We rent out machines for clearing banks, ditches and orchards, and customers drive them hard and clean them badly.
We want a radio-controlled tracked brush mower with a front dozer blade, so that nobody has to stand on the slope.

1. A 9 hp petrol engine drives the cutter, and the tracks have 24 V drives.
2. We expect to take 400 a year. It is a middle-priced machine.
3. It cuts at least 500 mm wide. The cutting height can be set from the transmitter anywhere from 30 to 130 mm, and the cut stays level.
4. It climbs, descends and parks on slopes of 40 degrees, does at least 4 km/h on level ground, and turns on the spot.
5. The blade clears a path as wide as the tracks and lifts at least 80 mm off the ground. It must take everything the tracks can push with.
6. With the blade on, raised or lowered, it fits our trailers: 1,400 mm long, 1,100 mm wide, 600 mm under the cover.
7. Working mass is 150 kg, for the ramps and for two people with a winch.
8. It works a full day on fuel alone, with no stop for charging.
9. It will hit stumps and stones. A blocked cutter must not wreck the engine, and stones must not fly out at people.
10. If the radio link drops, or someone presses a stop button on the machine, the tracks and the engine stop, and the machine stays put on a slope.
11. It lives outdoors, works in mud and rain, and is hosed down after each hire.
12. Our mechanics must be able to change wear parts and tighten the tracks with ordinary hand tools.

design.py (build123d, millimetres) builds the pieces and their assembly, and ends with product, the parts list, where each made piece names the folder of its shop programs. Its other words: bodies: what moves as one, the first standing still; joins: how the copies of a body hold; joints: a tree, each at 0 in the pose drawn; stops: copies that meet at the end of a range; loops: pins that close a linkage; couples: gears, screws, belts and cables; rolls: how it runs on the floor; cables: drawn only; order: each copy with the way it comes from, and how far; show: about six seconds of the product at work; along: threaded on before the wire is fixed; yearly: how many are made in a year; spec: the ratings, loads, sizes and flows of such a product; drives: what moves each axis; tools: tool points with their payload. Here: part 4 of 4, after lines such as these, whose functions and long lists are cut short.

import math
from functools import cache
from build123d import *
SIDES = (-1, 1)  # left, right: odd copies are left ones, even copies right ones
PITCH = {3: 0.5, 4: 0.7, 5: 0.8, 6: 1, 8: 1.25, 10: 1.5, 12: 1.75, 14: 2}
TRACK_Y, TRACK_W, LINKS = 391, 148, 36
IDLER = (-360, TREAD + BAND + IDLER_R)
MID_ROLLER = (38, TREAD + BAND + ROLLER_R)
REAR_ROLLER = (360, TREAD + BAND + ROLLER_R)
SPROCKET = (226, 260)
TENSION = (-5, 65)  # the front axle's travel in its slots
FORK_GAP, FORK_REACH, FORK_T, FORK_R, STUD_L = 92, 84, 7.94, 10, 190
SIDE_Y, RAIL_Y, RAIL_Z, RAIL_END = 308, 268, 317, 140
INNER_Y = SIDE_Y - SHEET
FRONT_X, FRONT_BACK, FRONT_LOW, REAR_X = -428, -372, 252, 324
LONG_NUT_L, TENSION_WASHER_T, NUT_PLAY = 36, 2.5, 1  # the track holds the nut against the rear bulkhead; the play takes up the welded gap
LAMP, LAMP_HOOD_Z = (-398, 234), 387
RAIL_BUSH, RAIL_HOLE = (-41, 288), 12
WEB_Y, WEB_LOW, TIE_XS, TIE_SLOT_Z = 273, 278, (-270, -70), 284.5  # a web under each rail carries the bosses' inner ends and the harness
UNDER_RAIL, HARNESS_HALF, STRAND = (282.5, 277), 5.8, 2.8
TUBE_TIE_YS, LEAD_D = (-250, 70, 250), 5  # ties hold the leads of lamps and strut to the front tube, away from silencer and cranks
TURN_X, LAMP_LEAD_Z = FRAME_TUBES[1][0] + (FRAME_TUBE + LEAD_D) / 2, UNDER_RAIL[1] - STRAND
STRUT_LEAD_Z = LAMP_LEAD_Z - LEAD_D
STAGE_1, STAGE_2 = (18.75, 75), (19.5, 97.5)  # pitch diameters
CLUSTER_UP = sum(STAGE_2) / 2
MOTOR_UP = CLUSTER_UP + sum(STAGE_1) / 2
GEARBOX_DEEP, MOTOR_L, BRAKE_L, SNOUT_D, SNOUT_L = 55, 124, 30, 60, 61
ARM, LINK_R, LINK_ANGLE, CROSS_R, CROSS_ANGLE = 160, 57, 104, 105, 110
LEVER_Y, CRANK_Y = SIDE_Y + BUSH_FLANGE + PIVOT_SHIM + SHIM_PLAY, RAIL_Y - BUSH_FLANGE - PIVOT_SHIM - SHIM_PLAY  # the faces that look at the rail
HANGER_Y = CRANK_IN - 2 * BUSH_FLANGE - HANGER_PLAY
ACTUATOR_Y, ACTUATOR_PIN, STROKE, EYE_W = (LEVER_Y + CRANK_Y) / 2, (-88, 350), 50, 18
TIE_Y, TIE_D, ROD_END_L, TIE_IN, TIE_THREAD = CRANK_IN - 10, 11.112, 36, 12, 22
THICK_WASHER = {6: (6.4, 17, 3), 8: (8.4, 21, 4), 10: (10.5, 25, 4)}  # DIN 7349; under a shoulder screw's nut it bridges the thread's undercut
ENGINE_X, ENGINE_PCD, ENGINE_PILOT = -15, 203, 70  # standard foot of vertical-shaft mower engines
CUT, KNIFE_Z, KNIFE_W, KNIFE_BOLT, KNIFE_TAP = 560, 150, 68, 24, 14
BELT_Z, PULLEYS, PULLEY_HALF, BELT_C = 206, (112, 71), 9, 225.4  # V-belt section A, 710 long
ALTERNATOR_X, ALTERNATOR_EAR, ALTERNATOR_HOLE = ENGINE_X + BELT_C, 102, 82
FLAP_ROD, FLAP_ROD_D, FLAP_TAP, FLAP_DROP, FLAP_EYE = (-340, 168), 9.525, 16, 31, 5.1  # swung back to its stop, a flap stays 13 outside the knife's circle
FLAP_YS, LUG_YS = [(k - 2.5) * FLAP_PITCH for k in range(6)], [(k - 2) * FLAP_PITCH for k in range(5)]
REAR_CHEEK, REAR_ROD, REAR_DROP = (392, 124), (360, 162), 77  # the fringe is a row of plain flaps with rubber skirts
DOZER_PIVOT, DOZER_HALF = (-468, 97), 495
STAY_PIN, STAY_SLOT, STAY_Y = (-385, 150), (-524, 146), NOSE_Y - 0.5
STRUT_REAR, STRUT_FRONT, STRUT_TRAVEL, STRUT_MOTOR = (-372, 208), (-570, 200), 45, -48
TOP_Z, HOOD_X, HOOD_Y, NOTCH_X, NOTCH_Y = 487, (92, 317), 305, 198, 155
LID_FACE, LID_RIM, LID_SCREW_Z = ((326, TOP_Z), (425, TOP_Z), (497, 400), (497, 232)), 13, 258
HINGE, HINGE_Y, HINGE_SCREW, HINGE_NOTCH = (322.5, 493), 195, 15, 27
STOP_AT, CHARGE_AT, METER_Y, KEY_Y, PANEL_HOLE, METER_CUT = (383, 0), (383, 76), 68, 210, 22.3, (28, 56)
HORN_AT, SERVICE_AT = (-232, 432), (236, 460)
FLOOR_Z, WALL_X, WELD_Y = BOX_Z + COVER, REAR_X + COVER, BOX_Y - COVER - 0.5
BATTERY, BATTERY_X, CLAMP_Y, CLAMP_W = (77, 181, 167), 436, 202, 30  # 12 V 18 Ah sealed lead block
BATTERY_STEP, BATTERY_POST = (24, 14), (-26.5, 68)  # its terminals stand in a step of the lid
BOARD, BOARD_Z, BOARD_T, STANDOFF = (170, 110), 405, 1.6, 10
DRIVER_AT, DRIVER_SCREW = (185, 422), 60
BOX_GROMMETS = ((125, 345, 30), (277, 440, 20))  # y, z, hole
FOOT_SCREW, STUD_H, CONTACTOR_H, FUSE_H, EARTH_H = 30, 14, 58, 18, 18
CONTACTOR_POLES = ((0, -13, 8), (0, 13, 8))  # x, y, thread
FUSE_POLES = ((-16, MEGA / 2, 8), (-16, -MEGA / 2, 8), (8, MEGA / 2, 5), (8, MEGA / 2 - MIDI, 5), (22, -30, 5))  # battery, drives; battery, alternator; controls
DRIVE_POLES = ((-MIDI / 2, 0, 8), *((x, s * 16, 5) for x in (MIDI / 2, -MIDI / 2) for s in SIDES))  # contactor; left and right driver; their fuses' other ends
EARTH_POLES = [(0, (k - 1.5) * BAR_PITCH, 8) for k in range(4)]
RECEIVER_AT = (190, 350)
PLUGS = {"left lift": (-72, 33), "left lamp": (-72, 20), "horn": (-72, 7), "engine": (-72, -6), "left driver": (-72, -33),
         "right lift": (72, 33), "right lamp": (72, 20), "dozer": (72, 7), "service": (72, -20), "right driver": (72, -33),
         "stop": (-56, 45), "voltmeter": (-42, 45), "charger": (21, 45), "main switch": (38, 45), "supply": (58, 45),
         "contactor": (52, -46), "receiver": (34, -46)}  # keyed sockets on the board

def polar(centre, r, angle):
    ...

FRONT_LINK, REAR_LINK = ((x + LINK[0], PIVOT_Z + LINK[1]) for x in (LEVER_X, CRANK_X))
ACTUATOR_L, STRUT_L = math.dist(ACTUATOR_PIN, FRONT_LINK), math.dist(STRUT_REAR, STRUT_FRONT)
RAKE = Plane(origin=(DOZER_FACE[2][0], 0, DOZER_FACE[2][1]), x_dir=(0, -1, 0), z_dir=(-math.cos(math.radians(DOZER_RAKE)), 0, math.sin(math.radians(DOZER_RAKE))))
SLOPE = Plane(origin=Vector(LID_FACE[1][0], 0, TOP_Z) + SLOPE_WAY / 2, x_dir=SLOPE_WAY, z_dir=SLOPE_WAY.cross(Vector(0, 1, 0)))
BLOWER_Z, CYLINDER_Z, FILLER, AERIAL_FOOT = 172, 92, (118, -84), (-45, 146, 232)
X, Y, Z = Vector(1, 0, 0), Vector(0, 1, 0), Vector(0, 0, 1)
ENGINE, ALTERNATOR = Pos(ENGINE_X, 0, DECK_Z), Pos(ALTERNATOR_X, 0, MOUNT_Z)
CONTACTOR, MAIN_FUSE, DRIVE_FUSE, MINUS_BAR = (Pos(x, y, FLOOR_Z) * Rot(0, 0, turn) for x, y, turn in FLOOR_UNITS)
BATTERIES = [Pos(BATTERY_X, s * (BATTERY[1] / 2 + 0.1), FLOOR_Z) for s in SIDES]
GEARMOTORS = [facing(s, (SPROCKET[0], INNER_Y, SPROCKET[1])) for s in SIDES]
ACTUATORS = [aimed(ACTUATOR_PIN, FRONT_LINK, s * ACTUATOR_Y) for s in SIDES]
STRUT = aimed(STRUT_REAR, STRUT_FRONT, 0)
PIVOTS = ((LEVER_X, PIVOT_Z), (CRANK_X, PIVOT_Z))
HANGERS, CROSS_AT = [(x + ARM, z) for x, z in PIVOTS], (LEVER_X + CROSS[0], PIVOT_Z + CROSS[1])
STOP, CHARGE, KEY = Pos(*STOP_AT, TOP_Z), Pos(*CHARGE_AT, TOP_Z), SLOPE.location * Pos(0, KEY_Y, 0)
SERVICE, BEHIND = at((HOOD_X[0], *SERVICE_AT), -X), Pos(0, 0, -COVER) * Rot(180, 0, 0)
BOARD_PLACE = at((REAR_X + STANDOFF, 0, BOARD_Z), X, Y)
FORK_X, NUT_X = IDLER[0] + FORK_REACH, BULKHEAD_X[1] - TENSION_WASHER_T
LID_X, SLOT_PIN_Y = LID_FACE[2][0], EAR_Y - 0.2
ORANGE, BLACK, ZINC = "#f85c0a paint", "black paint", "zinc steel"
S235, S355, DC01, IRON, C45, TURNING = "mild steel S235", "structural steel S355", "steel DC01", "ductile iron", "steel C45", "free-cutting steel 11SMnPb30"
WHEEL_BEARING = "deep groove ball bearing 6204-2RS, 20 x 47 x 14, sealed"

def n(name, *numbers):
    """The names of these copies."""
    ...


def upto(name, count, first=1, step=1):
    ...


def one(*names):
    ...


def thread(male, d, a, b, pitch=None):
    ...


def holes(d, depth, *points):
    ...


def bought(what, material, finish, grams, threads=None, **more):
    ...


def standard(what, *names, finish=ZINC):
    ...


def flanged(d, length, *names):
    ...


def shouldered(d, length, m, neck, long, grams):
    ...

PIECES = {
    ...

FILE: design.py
    "Dozer circlip": bought("shaft circlip DIN 471 18 x 1.2, groove 17 x 1.3", "spring steel", "blackened spring steel", 1.1, flexible=True),
    "Hub key": bought("parallel key DIN6885 A 6 x 6 x 32, steel C45", C45, "bright steel", 9),
    "Crank key": bought("parallel key DIN6885 A 8 x 7 x 45, steel C45", C45, "bright steel", 19),
    "Tube plug": bought("ribbed plug for a round tube 25.4 x 2", "LDPE", "black plastic", 3),
    "Harness tie": bought("cable tie 4.8 wide, UV-proof, cut short", "pa6", "black plastic", 0.5, flexible=True),
    "Tube tie": bought("cable tie 4.8 x 200, heat-stabilised and UV-proof, cut short", "pa6", "black plastic", 1, flexible=True),
    "Relief tie": bought("cable tie 7.6 wide, UV-proof, cut short", "pa6", "black plastic", 1.5),
    "Battery pad": bought("self-adhesive EPDM foam pad 60 x 26 x 5", "foam", "black rubber", 1.5),
    "Lid seal": bought("self-adhesive closed-cell EPDM foam strip 10 x 5, 602 long", "foam", "black rubber", 5),
    "Cable bush": bought("nylon snap bush for a 12 mm hole, bore 9.6, 3 mm panel", "pa6", "black plastic", 0.5),
    "Harness grommet": bought("push-in rubber grommet, bore 15, hole 20, flange 24, 1.5 mm panel", "rubber", "black rubber", 2, flexible=True),
    "Power grommet": bought("push-in rubber grommet, bore 24, hole 30, flange 35, 1.5 mm panel", "rubber", "black rubber", 3, flexible=True),
    "Actuator pin": shouldered(8, 30, 6, 2.6, 11, 19),
    "Slot pin": shouldered(10, 16, 8, 2.8, 13, 24),
    "Strut pin": shouldered(10, 30, 8, 2.8, 13, 33),
    "Tension nut": bought("long hexagon nut DIN 6334 M12 x 36", "steel", "blackened steel", 48, holes(12, LONG_NUT_L, (0, 0))),
    **{name: bought("thick washer DIN 7349, {} x {} x {}".format(*THICK_WASHER[m]), "steel", ZINC, grams)
       for name, m, grams in (("Actuator washer", 6, 4.6), ("Strut washer", 8, 9), ("Slot nut washer", 8, 9), ("Slot washer", 10, 13))},
    # The two shear bolts go at 230 N m, and the knife then slips under its washer; the engine gives 15, and its shaft yields near 850
    "Knife bolt": bought("hexagon bolt ISO 4018 M6 x 16, class 4.6, as a shear bolt", "steel, class 4.6", ZINC, 5.5, [thread(True, 6, (0, 0, 0), (0, 0, -16))]),
    "Crankshaft bolt": bought("hex flange bolt 3/8-24 UNF x 1 1/4, grade 8", "steel", ZINC, 30, [thread(True, 9.525, (0, 0, 0), (0, 0, -31.75), 1.058)]),
    # Screws in tapped holes and plain nuts are set with medium thread locker; all other nuts have nylon rings
    **flanged(12, 25, "Axle bolt"), **flanged(10, 50, "Bumper bolt"), **flanged(10, 25, "Engine bolt"), **flanged(8, 25, "Gearbox bolt"), **flanged(8, 16, "Lamp bolt"),
    **flanged(8, 20, "Alternator bolt", "Box bolt", "Rear guard bolt"), **flanged(6, 16, "Stay screw"), **flanged(6, 20, "Skirt screw"), **flanged(6, 10, "Guard screw", "Baffle screw", "Clamp screw", "Hood screw", "Horn screw"),
    "Bearing outer ring": bought(WHEEL_BEARING, "bearing steel", "steel", 72),
    "Bearing inner ring": bought(WHEEL_BEARING, "bearing steel", "steel", 36),
    **standard("ISO7040 M6", "Actuator nut", "Stay nut", "Skirt nut"), **standard("ISO7040 M8", "Link nut", "Strip nut", "Strut nut", "Slot nut", "Box nut", "Rear guard nut"), **standard("ISO7040 M10", "Bumper nut"),
    **standard("ISO7040 M14", "Hub nut", finish="#b8a060 zinc steel"), **standard("ISO4032 M12", "Fork nut"), **standard("ISO4035 M8", "Link thin nut", "Tie nut"),
    **standard(f"ROD M12x{STUD_L}", "Tension stud"), **standard("ISO7089 M14", "Hub washer"), **standard("ISO7089 M12", "Tension washer"),
    **standard("ISO4762 M8x25", "Sprocket screw", finish="#b8a060 zinc steel"), **standard("ISO4762 M3x8", "Board screw"), **standard("ISO4762 M6x10", "Lid screw", finish="blackened steel"),
    **standard("ISO4017 M8x90", "Link bolt", finish="#b8a060 zinc steel"), **standard("ISO4017 M8x35", "Crank bolt", finish="#b8a060 zinc steel"),
    **standard("ISO7380 M8x30", "Strip bolt", finish="blackened steel"), **standard("ISO7380 M6x16", "Flap screw"), **standard("ISO7380 M5x12", "Unit screw"), **standard("ISO7380 M4x6", "Hinge screw"),
    **standard("ISO7380 M4x8", "Lid hinge screw", finish="blackened steel"), **standard("CLINCH M4", "Lid hinge nut"), **standard("CLINCH M6", "Clinch nut", "Rail nut", "Guard nut"), **standard(f"STANDOFF M3x{STANDOFF}", "Standoff"),
}

HANDS = ((1, -1, "left"), (2, 1, "right"))  # copy number, side, name
GEARMOTOR_PARTS = ("Gearbox housing", "Output bearing", "Output seal", "Output shaft", "Gear cluster", "Motor case", "Motor stator", "Motor rotor", "Motor brake")
ENGINE_PARTS = one("Engine block", "Engine tank", "Engine cowl", "Fuel cap", "Valve cover", "Air cleaner", "Carburettor", "Silencer", "Starter motor", "Dipstick", "Recoil handle")
DOZER_PARTS = [*one("Dozer plate", "Dozer beam", "Wear strip", "Clamp bar"), *upto("Dozer bush", 4), *upto("Strip bolt", 7), *upto("Strip nut", 7), "Strut pin-2", "Strut washer-2", "Strut nut-2",
               *(c for name in ("Beam web", "End rib", "Dozer rib", "Dozer strut lug", "Push arm", "Dozer boss", "Stay ear", "Slot pin", "Slot washer", "Slot nut washer", "Slot nut") for c in n(name, 1, 2))]
BODIES = {
    "frame": one("Right side plate"),
    "lift lever": ["Cross tube-1", *(c for name in ("Outer lever", "Front crank", "Tube plug", "Link bolt", "Link thin nut", "Link nut", "Rod end ball") for c in n(name, 1, 2)),
                   *upto("Link spacer", 4), *upto("Link shim", 4), *n("Hanger bush", 5, 6)],
    "deck": [*one("Deck", "Engine mount", "Flap rod", "Aerial", "Alternator", "V-belt", "Belt guard"), *ENGINE_PARTS, *upto("Flap lug", 5), *upto("Engine bolt", 3), *upto("Guard screw", 6), *upto("Guard nut", 6),
             *(c for name in ("Deck hanger", "Flap screw", "Alternator bolt", "Terminal boot") for c in n(name, 1, 2)), *upto("Hanger bush", 4), *upto("Hanger pin", 4), *upto("Pin circlip", 10, 7)],
    "cutter": [*one("Crankshaft", "Crank key", "Cutter hub", "Knife", "Knife washer", "Crankshaft bolt"), *n("Knife bolt", 1, 2)],
    "alternator rotor": one("Alternator rotor"),
    **{f"flap {k}": n("Guard flap", k) for k in range(1, 7)},
    **{f"rear flap {k}": [*n("Rear flap", k), *n("Rear skirt", k), *n("Skirt screw", 2 * k - 1, 2 * k), *n("Skirt nut", 2 * k - 1, 2 * k)] for k in range(1, 7)},
    "dozer": DOZER_PARTS, "strut": one("Strut housing"), "strut rod": one("Strut rod"),
    "lid": [*one("Lid", "Stop button body", "Stop button nut", "Stop button contacts", "Main switch body", "Main switch nut", "Main switch contacts", "Charging socket", "Charging socket nut", "Voltmeter"),
            *n("Hinge flap", 1, 2), *upto("Lid hinge screw", 4), *upto("Lid hinge nut", 4)],
    "lid screw": one("Lid screw"), "stop button": one("Stop button head"), "main switch": one("Main switch handle"),
}
JOINTS, LOOPS, COUPLES, DRIVES, JOINS = [], [], [], [], []


def joint(name, kind, on, point, axis, **more):
    JOINTS.append({"name": name, "type": kind, "on": on, "moves": more.pop("moves", name), "at": list(point), "axis": list(axis), **more})


def xyz(p, y):
    return [p[0], y, p[1]]


def join(how, *pairs):
    JOINS.extend([a, b, how] for a, b in pairs)


def swing(pin, pivot, r, length):
    """The angle at the pivot between a fixed pin and a lever's pin at radius r, when the two pins are this far apart."""
    base = math.dist(pin, pivot)
    return math.degrees(math.acos((base**2 + r**2 - length**2) / (2 * base * r)))


LIFT = swing(ACTUATOR_PIN, PIVOTS[0], LINK_R, ACTUATOR_L) - swing(ACTUATOR_PIN, PIVOTS[0], LINK_R, ACTUATOR_L - STROKE)  # 54 degrees: the cut drops from 150 to 21
DOZER_R = math.dist(STRUT_FRONT, DOZER_PIVOT)
DOZER_LIFT = swing(STRUT_REAR, DOZER_PIVOT, DOZER_R, STRUT_L) - swing(STRUT_REAR, DOZER_PIVOT, DOZER_R, STRUT_L - STRUT_TRAVEL)  # 22 degrees: the edge rises 100
joint("lift", "hinge", "frame", xyz(PIVOTS[0], 0), Y, moves="lift lever", range=[0, round(LIFT, 1)])
joint("deck", "hinge", "lift lever", xyz(HANGERS[0], 0), Y)
joint("cutter", "hinge", "deck", (ENGINE_X, 0, KNIFE_Z), -Z)
joint("alternator rotor", "hinge", "deck", (ALTERNATOR_X, 0, BELT_Z), -Z)
COUPLES.append({"follows": "alternator rotor", "drive": "cutter", "between": one("Alternator rotor", "Cutter hub"), "belt": "V-belt-1"})
for k, y in enumerate(FLAP_YS, 1):  # the flaps hang by their weight, and the brush pushes them aside; no stop lets one pass over centre on a slope of 45 degrees
    joint(f"flap {k}", "hinge", "deck", xyz(FLAP_ROD, y), Y, range=[-90, 48], holds_by="load")
    joint(f"rear flap {k}", "hinge", "frame", xyz(REAR_ROD, y), Y, range=[-90, 7], holds_by="load")
joint("dozer", "hinge", "frame", xyz(DOZER_PIVOT, 0), Y, range=[0, round(DOZER_LIFT, 1)])
joint("strut", "hinge", "frame", xyz(STRUT_REAR, 0), Y)
joint("strut rod", "slide", "strut", xyz(STRUT_REAR, 0), STRUT.x_axis.direction)
LOOPS.append({"between": ["strut rod", "dozer"], "at": xyz(STRUT_FRONT, 0), "axis": list(Y)})
joint("lid screw", "screw", "frame", (LID_X, 0, LID_SCREW_Z), X, pitch=1, range=[0, 3960], comes_out=True)
joint("lid", "hinge", "frame", xyz(HINGE, 0), -Y, range=[0, 110], after={"lid screw": 3960}, holds_by=["Hinge leaf-1", "Hinge flap-1"])
joint("stop button", "slide", "lid", (*STOP_AT, TOP_Z), -Z, range=[0, 5], holds_by=one("Stop button body", "Stop button head"))
joint("main switch", "hinge", "lid", KEY.position, SLOPE.z_dir, range=[-90, 0], holds_by=one("Main switch body", "Main switch handle"))

for k, s, hand in HANDS:
    wheel_y, plate, beam = s * TRACK_Y, f"{hand.title()} side plate-1", f"{hand.title()} track beam-1"
    BODIES |= {
        f"{hand} sprocket": [*(f"{name}-{k}" for name in ("Output shaft", "Hub key", "Sprocket hub", "Sprocket", "Hub washer", "Hub nut")), *upto("Sprocket screw", 10, k, 2)],
        f"{hand} cluster": n("Gear cluster", k), f"{hand} rotor": n("Motor rotor", k),
        f"{hand} tensioner": [*n("Axle", k), *n("Tension fork", k), *n("Tension stud", k), *n("Fork nut", k, k + 2), *(c for name in ("Bearing inner ring", "Axle circlip", "Axle bolt") for c in n(name, k, k + 6))],
        f"{hand} tension nut": n("Tension nut", k),
        f"{hand} idler": [*n("Front idler", k), *n("Bearing outer ring", k, k + 6)],
        f"{hand} middle roller": [*n("Track roller", k), *n("Bearing outer ring", k + 2, k + 8)],
        f"{hand} rear roller": [*n("Track roller", k + 2), *n("Bearing outer ring", k + 4, k + 10)],
        f"{hand} rear crank": [*n("Rear crank", k), *n("Crank bolt", k), *n("Hanger bush", k + 6), *(f"{name}-{k + 2}" for name in ("Link thin nut", "Link nut", "Rod end ball"))],
        f"{hand} tie rod": [*n("Tie rod", k), *n("Rod end", k, k + 2), *n("Tie nut", k, k + 2)],
        f"{hand} actuator": [*n("Actuator housing", k), *n("Actuator motor", k)], f"{hand} actuator rod": n("Actuator rod", k),
        f"{hand} stay": [f"{hand.title()} stay-1", f"Stay screw-{k}", f"Stay nut-{k}"],
    }
    joint(f"{hand} track", "hinge", "frame", xyz(SPROCKET, wheel_y), -Y, moves=f"{hand} sprocket")
    joint(f"{hand} cluster", "hinge", "frame", (SPROCKET[0], s * (INNER_Y - 30), SPROCKET[1] + CLUSTER_UP), -Y)
    joint(f"{hand} rotor", "hinge", "frame", (SPROCKET[0], s * (INNER_Y - 110), SPROCKET[1] + MOTOR_UP), -Y)
    joint(f"{hand} tension nut", "hinge", "frame", (NUT_X, wheel_y, IDLER[1]), -X, range=[round(v * 360 / PITCH[12]) for v in TENSION])
    joint(f"{hand} tensioner", "slide", "frame", xyz(IDLER, wheel_y), X)  # the two axle bolts are slackened for this move, and clamp the setting afterwards
    joint(f"{hand} idler", "hinge", f"{hand} tensioner", xyz(IDLER, wheel_y), -Y)
    joint(f"{hand} middle roller", "hinge", "frame", xyz(MID_ROLLER, wheel_y), -Y)
    joint(f"{hand} rear roller", "hinge", "frame", xyz(REAR_ROLLER, wheel_y), -Y)
    joint(f"{hand} rear crank", "hinge", "frame", xyz(PIVOTS[1], s * CRANK_Y), Y)
    joint(f"{hand} tie rod", "hinge", "lift lever", xyz(FRONT_LINK, s * TIE_Y), Y)
    joint(f"{hand} actuator", "hinge", "frame", xyz(ACTUATOR_PIN, s * ACTUATOR_Y), Y)
    joint(f"{hand} actuator rod", "slide", f"{hand} actuator", xyz(ACTUATOR_PIN, s * ACTUATOR_Y), ACTUATORS[k - 1].x_axis.direction)
    joint(f"{hand} stay", "hinge", "frame", xyz(STAY_PIN, s * STAY_Y), Y)
    LOOPS += [{"between": [f"{hand} tie rod", f"{hand} rear crank"], "at": xyz(REAR_LINK, s * TIE_Y), "axis": list(Y)},
              {"between": [f"{hand} rear crank", "deck"], "at": xyz(HANGERS[1], s * HANGER_Y), "axis": list(Y)},
              {"between": [f"{hand} actuator rod", "lift lever"], "at": xyz(FRONT_LINK, s * ACTUATOR_Y), "axis": list(Y)},
              {"between": [f"{hand} stay", "dozer"], "type": "slot", "at": xyz(STAY_SLOT, s * STAY_Y), "axis": list(Y), "along": list(X)}]
    COUPLES += [{"follows": f"{hand} cluster", "drive": f"{hand} track", "ratio": -STAGE_2[1] / STAGE_2[0], "between": [f"Gear cluster-{k}", f"Output shaft-{k}"], "unit": True},
                {"follows": f"{hand} rotor", "drive": f"{hand} cluster", "ratio": -STAGE_1[1] / STAGE_1[0], "between": [f"Motor rotor-{k}", f"Gear cluster-{k}"], "unit": True},
                {"follows": f"{hand} tensioner", "drive": f"{hand} tension nut", "ratio": PITCH[12] / 360, "between": [f"Tension stud-{k}", f"Tension nut-{k}"]},
                *({"follows": f"{hand} {name}", "drive": f"{hand} track", "between": [copy, f"Sprocket-{k}"], "belt": f"Rubber track-{k}"}
                  for name, copy in (("idler", f"Front idler-{k}"), ("middle roller", f"Track roller-{k}"), ("rear roller", f"Track roller-{k + 2}")))]
    # 1000 W at 3200 rpm is 2.98 N m; 20:1 at 94 % gives 56 N m and 160 rpm, which is 4.8 km/h on the cord line; the brake holds 80 N m, and 45 degrees asks 46
    DRIVES.append({"joint": f"{hand} track", "by": [f"Motor stator-{k}", f"Motor rotor-{k}"], "rated": 56, "peak": 110, "speed": 960, "brake": True})
    join("weld", *((plate, c) for c in (beam, *one("Front member", "Rear member"), *n("Frame tube", 1, 2), f"Nose plate-{k}", f"Rail web-{k}", f"Motor plate-{k}", f"Gusset-{k}", *n("Pivot boss", k, k + 2), *n("Actuator lug", k, k + 2))))  # all MAG fillets
    join("weld", *((beam, c) for c in (*n("Bulkhead", k, k + 2), *n("Gusset", k, k + 2))), (f"Motor plate-{k}", f"Gusset-{k + 2}"))
    join("weld", *((f"Rail web-{k}", c) for c in n("Pivot boss", k, k + 2)), ("Frame tube-2", f"Frame strut lug-{k}"))
    join("weld", ("Front member-1", f"Frame strut lug-{k}"), ("Front member-1", f"{hand.title()} lamp hood-1"), ("Deck-1", f"Deck hanger-{k}"), ("Cross tube-1", f"Outer lever-{k}"), ("Cross tube-1", f"Front crank-{k}"))
    join("weld", *((a, f"{b}-{k}") for a in one("Dozer plate", "Dozer beam") for b in ("End rib", "Dozer rib", "Dozer strut lug")), ("Dozer beam-1", f"Beam web-{k}"), ("Dozer beam-1", f"Push arm-{k}"),
         (f"Push arm-{k}", f"Dozer boss-{k}"), (f"Push arm-{k}", f"Stay ear-{k}"))
    join("press", *((wheel_copy, c) for j, wheel_copy in ((k, f"Front idler-{k}"), (k + 2, f"Track roller-{k}"), (k + 4, f"Track roller-{k + 2}")) for c in n("Bearing outer ring", j, j + 6)))
    join("press", *((f"Pivot boss-{j}", c) for j in (k, k + 2) for c in n("Pivot bush", j, j + 4)), *((f"Dozer boss-{k}", c) for c in n("Dozer bush", k, k + 2)), *((f"Vent baffle-{k}", c) for c in n("Clinch nut", k, k + 2)))
    join("weld", ("Rear box-1", f"Hood tab-{k}"))
    join("press", *((f"Deck hanger-{k}", c) for c in n("Hanger bush", k, k + 2)), (f"Front crank-{k}", f"Hanger bush-{k + 4}"), (f"Rear crank-{k}", f"Hanger bush-{k + 6}"))
    join("press", ("Cross tube-1", f"Tube plug-{k}"), (plate, f"Rail nut-{k}"), (f"Hood tab-{k}", f"Clinch nut-{k + 4}"))
    join("tie", *((f"Rail web-{k}", c) for c in n("Harness tie", k, k + 2)))
    join("glue", ("Battery clamp-1", f"Battery pad-{k}"))
    join("snap", (plate, f"Cable bush-{k}"), ("Rear box-1", f"Power grommet-{k}"), ("Rear box-1", f"Harness grommet-{k}"))
join("weld", ("Dozer plate-1", "Dozer beam-1"), ("Deck-1", "Engine mount-1"), *(("Deck-1", c) for c in upto("Flap lug", 5)), *(("Rear guard-1", c) for c in upto("Rear lug", 5)))
join("press", *(("Deck-1", c) for c in upto("Guard nut", 6)), ("Alternator-1", "Terminal boot-1"), ("Starter motor-1", "Terminal boot-2"))
join("press", *(("Rear box-1", c) for c in (*upto("Clinch nut", 9, 7), *upto("Standoff", 4))), ("Hood-1", "Clinch nut-10"), *(("Lid-1", c) for c in upto("Lid hinge nut", 4)))
join("tie", *(("Frame tube-2", c) for c in upto("Tube tie", 3)))
join("snap", ("Lid-1", "Voltmeter-1"))
join("glue", ("Rear box-1", "Lid seal-1"))
DRIVES += [
    {"joint": "lift", "by": ["Actuator housing-1", "Actuator rod-1"], "rated": 2 * 1500 * 0.042, "peak": 2 * 1500 * 0.056, "speed": 6.5, "brake": True},
    {"joint": "dozer", "by": one("Strut housing", "Strut rod"), "rated": 4000 * 0.107, "peak": 4000 * 0.12, "speed": 2.5, "brake": True},
    {"joint": "cutter", "by": one("Engine block", "Crankshaft"), "rated": 14, "peak": 15, "speed": 19200},  # 3200 rpm: 94 m/s at the tips
]


def put(copies, way=None, travel=0, *then):
    """A step of the assembly: the copies come from this way; then: further moves that bring them out of the machine."""
    step = {"put": [copies] if isinstance(copies, str) else copies}
    if then:
        return {**step, "path": [list(move) for move in (way * travel, *then)]}
    return {**step, "from": list(way), "travel": travel} if way else step


def group(name, steps, *way):
    return [{"group": name, "steps": steps}, put(f"@{name}", *way)]


def wheel_steps(copy, j, s):
    return [put(copy), *(put([f"Bearing outer ring-{i}", f"Bearing inner ring-{i}"], way, 30) for i, way in ((j, Y * -s), (j + 6, Y * s))), put(f"Axle-{j}", Y * s, 150),
            put(f"Axle circlip-{j}", Y * -s, 50), put(f"Axle circlip-{j + 6}", Y * s, 50)]


def both(steps):
    """The same steps on the left, then on the right."""
    return [step for k, s, hand in HANDS for step in steps(k, Y * s, hand)]


def tie_steps(k):
    return [put(f"Tie rod-{k}"), *(step for j, way in ((k, -X), (k + 2, X)) for step in (put(f"Tie nut-{j}", way, 30), put([f"Rod end-{j}", f"Rod end ball-{j}"], way, 30)))]


def flap_steps(k, name):
    return [put(f"Flap rod-{k}"), *(put(flap, Y, 600) for flap in upto(name, 6))]


UP = Z * 300
ORDER = [
    put("Right side plate-1"), put("Rail nut-2", -Z, 10), put([*one("Front member", "Rear member"), *n("Frame tube", 1, 2)], -Y, 60), *group("left side", [put("Left side plate-1"), put("Rail nut-1", -Z, 10)], -Y, 60),
    *both(lambda k, out, hand: [
        put(n("Pivot boss", k, k + 2), -out, 60), put(f"Rail web-{k}", -out, 30), put(f"Nose plate-{k}", -out, 30), put(f"Motor plate-{k}", out, 30),
        *group(f"{hand} beam", [put(f"{hand.title()} track beam-1"), put(n("Bulkhead", k, k + 2), -Z, 90)], out, 60),
        put(n("Gusset", k, k + 2), out, 160), put(f"Actuator lug-{k}", Z, 40), put(f"Actuator lug-{k + 2}", Z, 40), put(f"Frame strut lug-{k}", -Z, 140), put(f"{hand.title()} lamp hood-1", -X, 70)]),
    *both(lambda k, out, hand: [
        put(n("Pivot bush", k, k + 2), out, 30), put(n("Pivot bush", k + 4, k + 6), -out, 30), put(f"Cable bush-{k}", Z, 20),
        put(f"Tension washer-{k}", X, 3, Z * 60), put(f"Tension washer-{k + 2}", Z, 60), put(f"Tension nut-{k}", Z, 60),
        *group(f"{hand} fork", [put(f"Tension stud-{k}"), put(f"Fork nut-{k + 2}", -X, 40), put(f"Tension fork-{k}", -X, 40), put(f"Fork nut-{k}", -X, 120)], -X, 420),
        *group(f"{hand} idler", wheel_steps(f"Front idler-{k}", k, out.Y), -X, 220),
        *group(f"{hand} middle roller", wheel_steps(f"Track roller-{k}", k + 2, out.Y), -Z, 90),
        *group(f"{hand} rear roller", wheel_steps(f"Track roller-{k + 2}", k + 4, out.Y), X, 90),
        put(n("Axle bolt", k, k + 2, k + 4), -out, 40), put(n("Axle bolt", k + 6, k + 8, k + 10), out, 40),
        put([*(f"{name}-{k}" for name in GEARMOTOR_PARTS), f"Output bearing-{k + 2}"], -out, 140, UP), put(upto("Gearbox bolt", 8, k, 2), out, 40), put(f"Hub key-{k}", X, 10, UP),
        *group(f"{hand} sprocket", [put(f"Sprocket hub-{k}"), put(f"Sprocket-{k}", -out, 40), put(upto("Sprocket screw", 10, k, 2), out, 40)], out, 100),
        put(f"Hub washer-{k}", out, 40), put(f"Hub nut-{k}", out, 40), {"put": [f"Rubber track-{k}"], "in_place": "wound"},  # endless: levered on with the idler run back
        put([f"Lamp-{k}", f"Lamp lens-{k}"], X, 60), put(f"Lamp bolt-{k}", -Z, 30)]),
    put(upto("Bumper spacer", 4), -X, 30), put("Bumper-1", -X, 160), put(upto("Bumper bolt", 4), -X, 60), put(upto("Bumper nut", 4), X, 20, Z * -300),
    *group("box", [
        put("Rear box-1"), put(n("Clinch nut", 7, 8), -Z, 10), put("Clinch nut-9", -X, 10), put(upto("Standoff", 4), -X, 20),
        *both(lambda k, out, hand: group(f"{hand} tab", [put(f"Hood tab-{k}"), put(f"Clinch nut-{k + 4}", -Z, 10)], -X, 20)), put([*n("Power grommet", 1, 2), *n("Harness grommet", 1, 2)], X, 20),
        put(one("Contactor", "Main fuse", "Drive fuse", "Minus bar"), Z, 45, X * 200), put(upto("Unit screw", 12, 5), -Z, 20),
        put([*n("Motor driver", 1, 2), *n("Hinge leaf", 1, 2), *n("Hinge flap", 1, 2)], -X, 60), put([*upto("Unit screw", 4), *upto("Hinge screw", 4)], X, 200),
        put("Receiver-1", X, 200), put(n("Unit screw", 13, 14), -X, 60), put("Control board-1", X, 200), put(upto("Board screw", 4), X, 200)], X, 80),
    put(upto("Box bolt", 4), X, 60, UP), *both(lambda k, out, hand: [put(n("Box nut", 2 * k - 1, 2 * k), -X, 20, out * -60, X * -30, -UP)]),
    *both(lambda k, out, hand: [*group(f"{hand} baffle", [put(f"Vent baffle-{k}"), put(n("Clinch nut", k, k + 2), -out, 10)], -out, 5, X * 10, UP), put(n("Baffle screw", k, k + 2), out, 20)]),
    *group("rear guard", [
        put("Rear guard-1"), put(upto("Rear lug", 5), -Z, 80), put("Flap rod-3", -Z, 40), *group("rear flaps", [
            *flap_steps(2, "Rear flap"), put(upto("Rear skirt", 6), X, 30), put(upto("Skirt screw", 12), X, 40), put(upto("Skirt nut", 12), -X, 20)], -Z, 70),
        *both(lambda k, out, hand: [put(n("Flap screw", k + 2, k + 4), out, 30)])], X, 200),
    put(upto("Rear guard bolt", 4), X, 200), put(upto("Rear guard nut", 4), -X, 50, -UP),
    *group("lift lever", [put("Cross tube-1"), *both(lambda k, out, hand: [put(f"Front crank-{k}", out, 80), put(f"Outer lever-{k}", out, 30)]),
                          *both(lambda k, out, hand: [put(f"Tube plug-{k}", out, 20), put(f"Hanger bush-{k + 4}", -out, 20)])], Z, 150),
    *both(lambda k, out, hand: [
        put(n("Pivot shim", k, k + 2), X, 60, UP), put(f"Lever pin-{k}", out, 70), put(f"Pin circlip-{k}", -out, 20),
        *group(f"{hand} rear crank", [put(f"Rear crank-{k}"), put(f"Hanger bush-{k + 6}", -out, 20)], Z, 100), put(f"Pivot shim-{k + 4}", Z, 100), put(f"Pivot pin-{k}", out, 170), put(f"Pin circlip-{k + 2}", -out, 20)]),
    *group("deck", [
        put("Deck-1"), put(upto("Guard nut", 6), Z, 10), put([*n("Deck hanger", 1, 2), "Engine mount-1"], Z, 30), put(upto("Flap lug", 5), -Z, 70), *both(lambda k, out, hand: [put(n("Hanger bush", k, k + 2), out, 20)]),
        put([*ENGINE_PARTS, "Crankshaft-1"], Z, 170), put(upto("Engine bolt", 3), -Z, 90), put("Aerial-1", Z, 60), put("Terminal boot-2", X, 20),
        put(one("Alternator", "Alternator rotor"), Z, 320), put(n("Alternator bolt", 1, 2), -Z, 90), put("Terminal boot-1", Z, 20),
        put("Crank key-1", Y, 10, Z * -90), put("Cutter hub-1", -Z, 90), {"put": ["V-belt-1"], "in_place": "wound"},  # endless: laid on with the alternator swung in
        put("Belt guard-1", -Z, 70), put(upto("Guard screw", 6), -Z, 70), put("Knife-1", -Z, 30), put("Knife washer-1", -Z, 30), put([*n("Knife bolt", 1, 2), "Crankshaft bolt-1"], -Z, 50),
        *group("flaps", flap_steps(1, "Guard flap"), -Z, 70), *both(lambda k, out, hand: [put(f"Flap screw-{k}", out, 30)])], -Z, 560),
    *both(lambda k, out, hand: [
        put(f"Hanger pin-{k}", out, 33, X * 70 - Z * 45, out * -50, UP), put(f"Hanger pin-{k + 2}", out, 22, X * 6, UP), put(n("Pin circlip", k + 6, k + 8), -out, 12, UP),
        *group(f"{hand} actuator", [put([f"{name}-{k}" for name in ("Actuator housing", "Actuator motor", "Actuator rod")]), put(f"Link spacer-{k}", -out, 30), put(f"Link spacer-{k + 2}", out, 30)], Vector(1.2, 0, 33), 1, (70, 0, 120)),
        put(f"Actuator pin-{k}", out, 50), put(f"Actuator washer-{k}", -out, 18, UP), put(f"Actuator nut-{k}", -out, 15, UP),
        put(n("Link shim", k, k + 2), X, 40, UP), put(f"Link bolt-{k}", out, 100), put(f"Crank bolt-{k}", out, 50), put(n("Link thin nut", k, k + 2), -out, 34, UP),
        *group(f"{hand} tie rod", tie_steps(k), -out, 28, X * 40 + UP), put(n("Link nut", k, k + 2), -out, 17, X * 90 + UP)]),
    put(one("Strut housing", "Strut rod"), -X, 140), put("Strut pin-1", -Y, 80), put("Strut washer-1", Y, 20), put("Strut nut-1", Y, 20),
    *group("dozer", [
        put("Dozer plate-1"), *group("dozer beam", [put("Dozer beam-1"), put(n("Beam web", 1, 2), -X, 120)], X, 60),
        *both(lambda k, out, hand: [put(f"End rib-{k}", X, 120), put(f"Dozer rib-{k}", X, 100), put(f"Dozer strut lug-{k}", X, 100), put(f"Push arm-{k}", X, 30), put(f"Dozer boss-{k}", out, 50), put(f"Stay ear-{k}", Z, 30)]),
        *both(lambda k, out, hand: [put(f"Dozer bush-{k}", -out, 20), put(f"Dozer bush-{k + 2}", out, 20)]),
        put("Wear strip-1", RAKE.z_dir, 30), put("Clamp bar-1", RAKE.z_dir, 30), put(upto("Strip bolt", 7), RAKE.z_dir, 40), put(upto("Strip nut", 7), -RAKE.z_dir, 60)], -X, 120),
    *both(lambda k, out, hand: [
        put(f"Dozer pin-{k}", out, 170), put(f"Dozer circlip-{k}", -out, 20), put(f"{hand.title()} stay-1", Z, 45, out * -100, -UP), put(f"Stay screw-{k}", out, 30), put(f"Stay nut-{k}", -out, 20),
        put(f"Stay pin-{k}", out, 22), put(f"Pin circlip-{k + 4}", -out, 20), put(f"Slot washer-{k}", out, 20), put(f"Slot pin-{k}", out, 40), put(f"Slot nut washer-{k}", -out, 20), put(f"Slot nut-{k}", -out, 20)]),
    put("Strut pin-2", -Y, 80), put("Strut washer-2", Y, 20), put("Strut nut-2", Y, 20),
    put("Battery-1", Z, 300), put("Battery-2", Z, 300), *group("clamp", [put("Battery clamp-1"), put(n("Battery pad", 1, 2), -Z, 40)], Z, 300), put(n("Clamp screw", 1, 2), Z, 300),
    put("Lid seal-1", Z, 20), {"put": [*upto("Harness tie", 4), *upto("Tube tie", 3), *n("Relief tie", 1, 2)], "in_place": "tied"},
    *group("hood", [put("Hood-1"), put("Clinch nut-10", X, 10), put("Horn-1", -X, 20), put("Horn screw-1", -X, 40), put("Service socket-1", -X, 30), put("Service socket nut-1", X, 20)], Z, 220),
    put(upto("Hood screw", 4), Z, 200),
    *group("lid", [
        put("Lid-1"), put(upto("Lid hinge nut", 4), -Z, 10), put(one("Stop button body", "Stop button head"), Z, 30), put("Charging socket-1", Z, 30), put(one("Stop button nut", "Charging socket nut"), -Z, 20), put("Stop button contacts-1", -Z, 20),
        put(one("Main switch body", "Main switch handle"), SLOPE.z_dir, 30), put("Voltmeter-1", SLOPE.z_dir, 30), put("Main switch nut-1", -SLOPE.z_dir, 20), put("Main switch contacts-1", -SLOPE.z_dir, 20)], X, 200),
    put(upto("Lid hinge screw", 4), Z, 20), put("Lid screw-1", X, 20),
]


def cable(d, colour, *corners):
    """A cable through corners (x, y, z) on the frame, or (body, x, y, z); each is rounded by a little over three diameters."""
    bodies, points = [c[0] if isinstance(c[0], str) else "frame" for c in corners], [Vector(*c[-3:]) for c in corners]
    ways = [(b - a).normalized() for a, b in zip(points, points[1:])]
    through = [(bodies[0], points[0], ways[0])]
    for body, p, arrive, leave in zip(bodies[1:], points[1:], ways, ways[1:]):
        reach = 3.25 * d * math.tan(math.radians(arrive.get_angle(leave)) / 2)
        through += [(body, p - arrive * reach, arrive), (body, p + leave * reach, leave)]
    through.append((bodies[-1], points[-1], ways[-1]))
    return {"d": d, "finish": f"{colour} rubber", "through": [[body, [round(v, 2) for v in p], [round(v, 3) for v in way]] for body, p, way in through]}


def on(body, *points):
    return [(body, *p) for p in points]


def spot(place, *point):
    return tuple((place * Pos(*point)).position)


def post(point, z):
    """Up from a terminal to this height."""
    return [point, (*point[:2], z)]

def plug(name, x):
    """Out of this socket of the board, as far as x."""
    end = spot(BOARD_PLACE, *PLUGS[name], BOARD_T)
    return [end, (x, *end[1:])]


def power_way(s, place, inside, outside):
    """Through one of the five places in a power grommet, from x inside to x outside."""
    y, z = polar(BOX_GROMMETS[0], 7.5, 18 + 72 * place)
    return [(inside, s * y, z), (outside, s * y, z)]


def harness(s, name, strand):
    """From the board through the harness grommet, over the gearbox and down under the rail, as one of four strands."""
    a, b, c = STRAND * Vector(((1, 1, 1), (1, -1, -1), (-1, 1, -1), (-1, -1, 1))[strand])
    y, z, _ = BOX_GROMMETS[1]
    return [*plug(name, 358 + a), *[(x + a, s * (v + b), w + c) for x, v, w in ((358, y, z), (RISER_X, y, z), (RISER_X, *UNDER_RAIL))]]


def drive_leads(s, hand):
    driver_x, driver_low, driver_top = REAR_X - 38, DRIVER_AT[1] - 40, DRIVER_AT[1] + 36
    motor = GEARMOTORS[s > 0]
    leads = []
    plus, minus = power_way(s, 0, DRIVE_STUDS[1][0], 299), power_way(s, 1, MINUS_STUDS[2][0], 299)
    from_bar = post(MINUS_STUDS[2], minus[0][2]) if s < 0 else [*post(MINUS_STUDS[1], 325), (390, -60, 325), (390, 30, 325), (minus[0][0], 70, minus[0][2])]
    for colour, start, way in (("red", post(DRIVE_STUDS[1 + (s > 0)], plus[0][2]), plus), ("black", from_bar, minus)):
        leads.append(cable(7, colour, *start, *way, (*way[1][:2], driver_low)))
    way = power_way(s, 2, 352, 305)
    leads.append(cable(4, "grey", *plug(f"{hand} driver", 352), *way, (*way[1][:2], driver_low)))
    for k, colour in enumerate(("yellow", "green", "blue")):  # phases
        gland = spot(motor, 0, 5.6 * (k - 1) - GEARBOX_DEEP - 30, MOTOR_UP + 66)
        leads.append(cable(5.5, colour, *post(gland, driver_top), (driver_x, gland[1], driver_top)))
    for y, r in ((2 - GEARBOX_DEEP - MOTOR_L, 52), (-GEARBOX_DEEP - MOTOR_L - 10, 42)):  # Hall sensors, brake
        end = spot(motor, 0, y, MOTOR_UP + r)
        leads.append(cable(4, "black", *post(end, driver_top - 9), (driver_x, end[1], driver_top - 9)))
    lift, lamp, gland = harness(s, f"{hand} lift", 0), harness(s, f"{hand} lamp", 1), spot(ACTUATORS[s > 0], -2, 0, 58)
    leads.append(cable(5, "black", *lift, *[(RAIL_BUSH[0], s * RAIL_BUSH[1], z) for z in (lift[-1][2], gland[2])], (f"{hand} actuator", *gland)))
    x, y, z = TURN_X, s * (LAMP[1] - 22), RAIL_Z + 25
    leads.append(cable(4, "black", *lamp, (x, *lamp[-1][1:]), (x, y, lamp[-1][2]), (x, y, z), (LAMP[0] + 15, y, z)))
    return leads


def lid_lead(d, name, *ends):
    """From the board to a part on the lid, in a loop that hangs behind the hinge."""
    start = plug(name, 372)
    return cable(d, "black", *start, (372, start[1][1], LOOP_Z), *on("lid", *ends))


RISER_X, LOOP_Z = 152, 376
POSTS = [spot(place, BATTERY_POST[0], s * (BATTERY_POST[1] + 6), BATTERY[2] - BATTERY_STEP[1] / 2) for place in BATTERIES for s in SIDES]
CONTACTOR_STUDS, FUSE_STUDS, DRIVE_STUDS, MINUS_STUDS = ([spot(place, x, y, high + STUD_H) for x, y, _ in poles] for place, high, poles in (
    (CONTACTOR, CONTACTOR_H, CONTACTOR_POLES), (MAIN_FUSE, FUSE_H, FUSE_POLES), (DRIVE_FUSE, FUSE_H, DRIVE_POLES), (MINUS_BAR, EARTH_H, EARTH_POLES)))
FEED, COIL = spot(CONTACTOR, 0, CONTACTOR_POLES[0][1] - 4, CONTACTOR_H + 9), spot(CONTACTOR, 11, -23, 46)
METER_WAY, KEY_END = spot(SLOPE.location, 0, METER_Y, -34), spot(KEY, 0, -16, -37)
B_MINUS, B_PLUS = (spot(ALTERNATOR, 24, y, 142) for y in (-18, 18))
STARTER, DOZER_LEAD, STRUT_GLAND = spot(ENGINE, 120, -126, 110), harness(1, "dozer", 2), spot(STRUT, 23, -42, 0)
COAX_WAY, ENGINE_WAY, PLUS_WAY, MINUS_WAY = power_way(1, 4, 358, 285), power_way(-1, 4, 352, 285), power_way(1, 3, 372, 296), power_way(-1, 3, 360, 296)
HORN_END, SERVICE_END = (HOOD_X[0] - 19, HORN_AT[0] + 24, HORN_AT[1] - 38), spot(SERVICE, 0, 0, -14)

# Supply rails
#   24 V battery (two 12 V 18 Ah blocks, 270 A for 5 s) to the fuse block and the 250 A minus bar: 35 mm2 leads
#   28 V alternator, 80 A, and starter, 60 A: 100 A fuse of their own on the battery's side of the main fuse, 16 mm2 leads, boots on both live studs
#   24 V drives, 2 x 50 A rated and 100 A peak: 200 A fuse, contactor and 35 mm2 leads, then a 100 A fuse and 16 mm2 leads to each driver
#   24 V controls, 15 A fuse at the battery for the 1.5 mm2 leads and 10 A fuse on the board, through the main switch; 5 V, 1 A, from the board's converter
#   24 V run, through both contacts of the stop button in series; 24 V safe, from run through the watchdog's relay
# Budget
#   the motors at their rated 1000 W take 2 x 42 A at 28 V and the controls 2 A, so the battery adds 6 A and lasts two hours; 45 degrees at full speed is just inside that
#   the engine's 4.7 kW are shared: level ground takes 1 kW and leaves 3.7 for the knife; uphill the controller slows the tracks as soon as the rail falls under 26 V
#   downhill the drivers feed the battery only up to 28.8 V; beyond that they brake in the windings at creeping speed (41 A on 45 degrees), and the spring brakes hold at rest
# Loads and inputs
#   track motors: three phases of 6 mm2, Hall lead and brake lead from their drivers; the drivers' signal leads from the board, pulled low there
#   lift actuators (2 x 1.5 A) and dozer actuator (3 A): pairs of reversing relays; their limit switches are inside
#   contactor coil, and the coils of the actuator, starter and ignition relays: on 24 V safe; the contactor's lead also precharges the drivers from 24 V run
#   so the stop button, a silent radio or a hung processor drops the drives, sets the brakes and earths the ignition; after that the transmitter must arm it anew
#   lamps (2 x 0.75 A) and horn (1 A): relays; receiver: 5 V, serial input and link pulse, aerial by coax; voltmeter, charging and service sockets: board
#   starter and ignition return through the engine block and its earth lead to the alternator's minus
# A lead to the deck or the lid hangs free from its last grommet or plug, at least 45 longer than its farthest reach; its points are shared out between both bodies
CABLES = [
    cable(10, "black", POSTS[1], POSTS[2]),
    cable(10, "red", POSTS[3], *post(FUSE_STUDS[0], POSTS[3][2])[::-1]),
    cable(10, "red", *post(FUSE_STUDS[1], 344), *post(CONTACTOR_STUDS[1], 344)[::-1]),
    cable(10, "red", FEED, *post(DRIVE_STUDS[0], FEED[2])[::-1]),
    cable(10, "black", POSTS[0], *post(MINUS_STUDS[0], POSTS[0][2])[::-1]),
    *drive_leads(-1, "left"), *drive_leads(1, "right"),
    cable(7, "red", *post(FUSE_STUDS[3], 322), (386, FUSE_STUDS[3][1], 322), (386, 180, 322), *PLUS_WAY, (296, 60, PLUS_WAY[1][2]), (296, 60, 440), *on("deck", *post(B_PLUS, 440)[::-1])),
    cable(7, "black", *post(MINUS_STUDS[3], MINUS_WAY[0][2]), *MINUS_WAY, (296, -60, MINUS_WAY[1][2]), (296, -60, 440), *on("deck", *post(B_MINUS, 440)[::-1])),
    cable(7, "red", *on("deck", *post(B_PLUS, 395), (150, -10, 395), (150, *STARTER[1:]), STARTER)),
    cable(7, "black", *on("deck", *post(B_MINUS, 387), (170, -40, 387), (130, -40, 300), spot(ENGINE, 90, -40, 102))),
    cable(4, "black", *plug("engine", 352), *ENGINE_WAY, (285, -80, ENGINE_WAY[1][2]), (285, -80, 425), *on("deck", (170, -70, 425), (170, -70, 285), (120, -126, 285), spot(ENGINE, 108, -126, 87))),
    cable(3, "black", (WALL_X + 17, *RECEIVER_AT), (358, *RECEIVER_AT), *COAX_WAY, (285, 80, COAX_WAY[1][2]), (285, 80, 425),
          *on("deck", (160, 80, 425), (160, 80, 345), (120, 130, 345), *post(spot(ENGINE, *AERIAL_FOOT[:2], 212), 345)[::-1])),
    cable(4, "red", *post(FUSE_STUDS[4], 370), (378, FUSE_STUDS[4][1], 370), (378, 150, 430), *plug("supply", 366)[::-1]),
    cable(4, "black", *post(MINUS_STUDS[2], 400), (364, 0, 400), *plug("supply", 364)[::-1]),
    cable(4, "black", *plug("contactor", COIL[0]), (COIL[0], PLUGS["contactor"][0], COIL[2]), COIL),
    cable(3, "black", *plug("receiver", 347), (347, 34, 322), (334, 150, 322), (334, RECEIVER_AT[0], 318), (334, RECEIVER_AT[0], RECEIVER_AT[1] - 18)),
    cable(LEAD_D, "black", *DOZER_LEAD, (TIE_XS[0] - 10, *DOZER_LEAD[-1][1:]), *[(TURN_X, y, STRUT_LEAD_Z) for y in (DOZER_LEAD[-1][1], STRUT_GLAND[1])], (TURN_X, *STRUT_GLAND[1:]), ("strut", *STRUT_GLAND)),
    cable(4, "black", *harness(-1, "horn", 3)[:-1], (130, -142, 420), (HORN_END[0], -142, HORN_END[2]), HORN_END),
    cable(4, "black", *harness(1, "service", 3)[:-1], (125, *SERVICE_END[1:]), SERVICE_END),
    lid_lead(5, "stop", (369, -5, LOOP_Z), spot(STOP, -14, -5, -44)),
    lid_lead(4, "charger", (*CHARGE_AT, LOOP_Z), spot(CHARGE, 0, 0, -14)),
    lid_lead(3, "voltmeter", (390, METER_Y, LOOP_Z), (390, *METER_WAY[1:]), METER_WAY, spot(SLOPE.location, 0, METER_Y, -20)),
    lid_lead(5, "main switch", (387, 150, LOOP_Z), (387, 150, KEY_END[2]), (KEY_END[0], 150, KEY_END[2]), KEY_END),
]

product = {
    "name": "Radio-controlled tracked brush mower with dozer, 9 hp, 24 V",
    "yearly": 400,
    "pieces": PIECES, "bodies": BODIES, "joins": JOINS, "joints": JOINTS, "loops": LOOPS, "couples": COUPLES, "drives": DRIVES, "cables": CABLES, "order": ORDER,
    "stops": [{"joint": "dozer", "at": 0, "between": [f"{hand.title()} stay-1", f"Slot pin-{k}"]} for k, _, hand in HANDS],
    "tools": [{"on": "Knife-1", "at": [ENGINE_X, 0, KNIFE_Z], "payload_kg": 0}, {"on": "Wear strip-1", "at": [-710, 0, 5], "payload_kg": 20}],
    "rolls": {"along": [-1, 0, 0], "wheels": [["left idler", "Front idler-1"], ["right idler", "Front idler-2"]], "driven_by": "left idler"},
    "show": [{"move": {"dozer": DOZER_LIFT - 0.1}, "seconds": 1}, {"move": {"lift": 45, "cutter": 720}, "seconds": 1.5},
             {"move": {"left track": 480, "right track": 480, "cutter": 2880}, "seconds": 2.5, "steady": True}, {"move": {"lift": 0, "dozer": 0, "cutter": 3600}, "seconds": 1.5}],
    "spec": {"grams": 150000, "size": [1215, 990, None], "volts": 24},
}
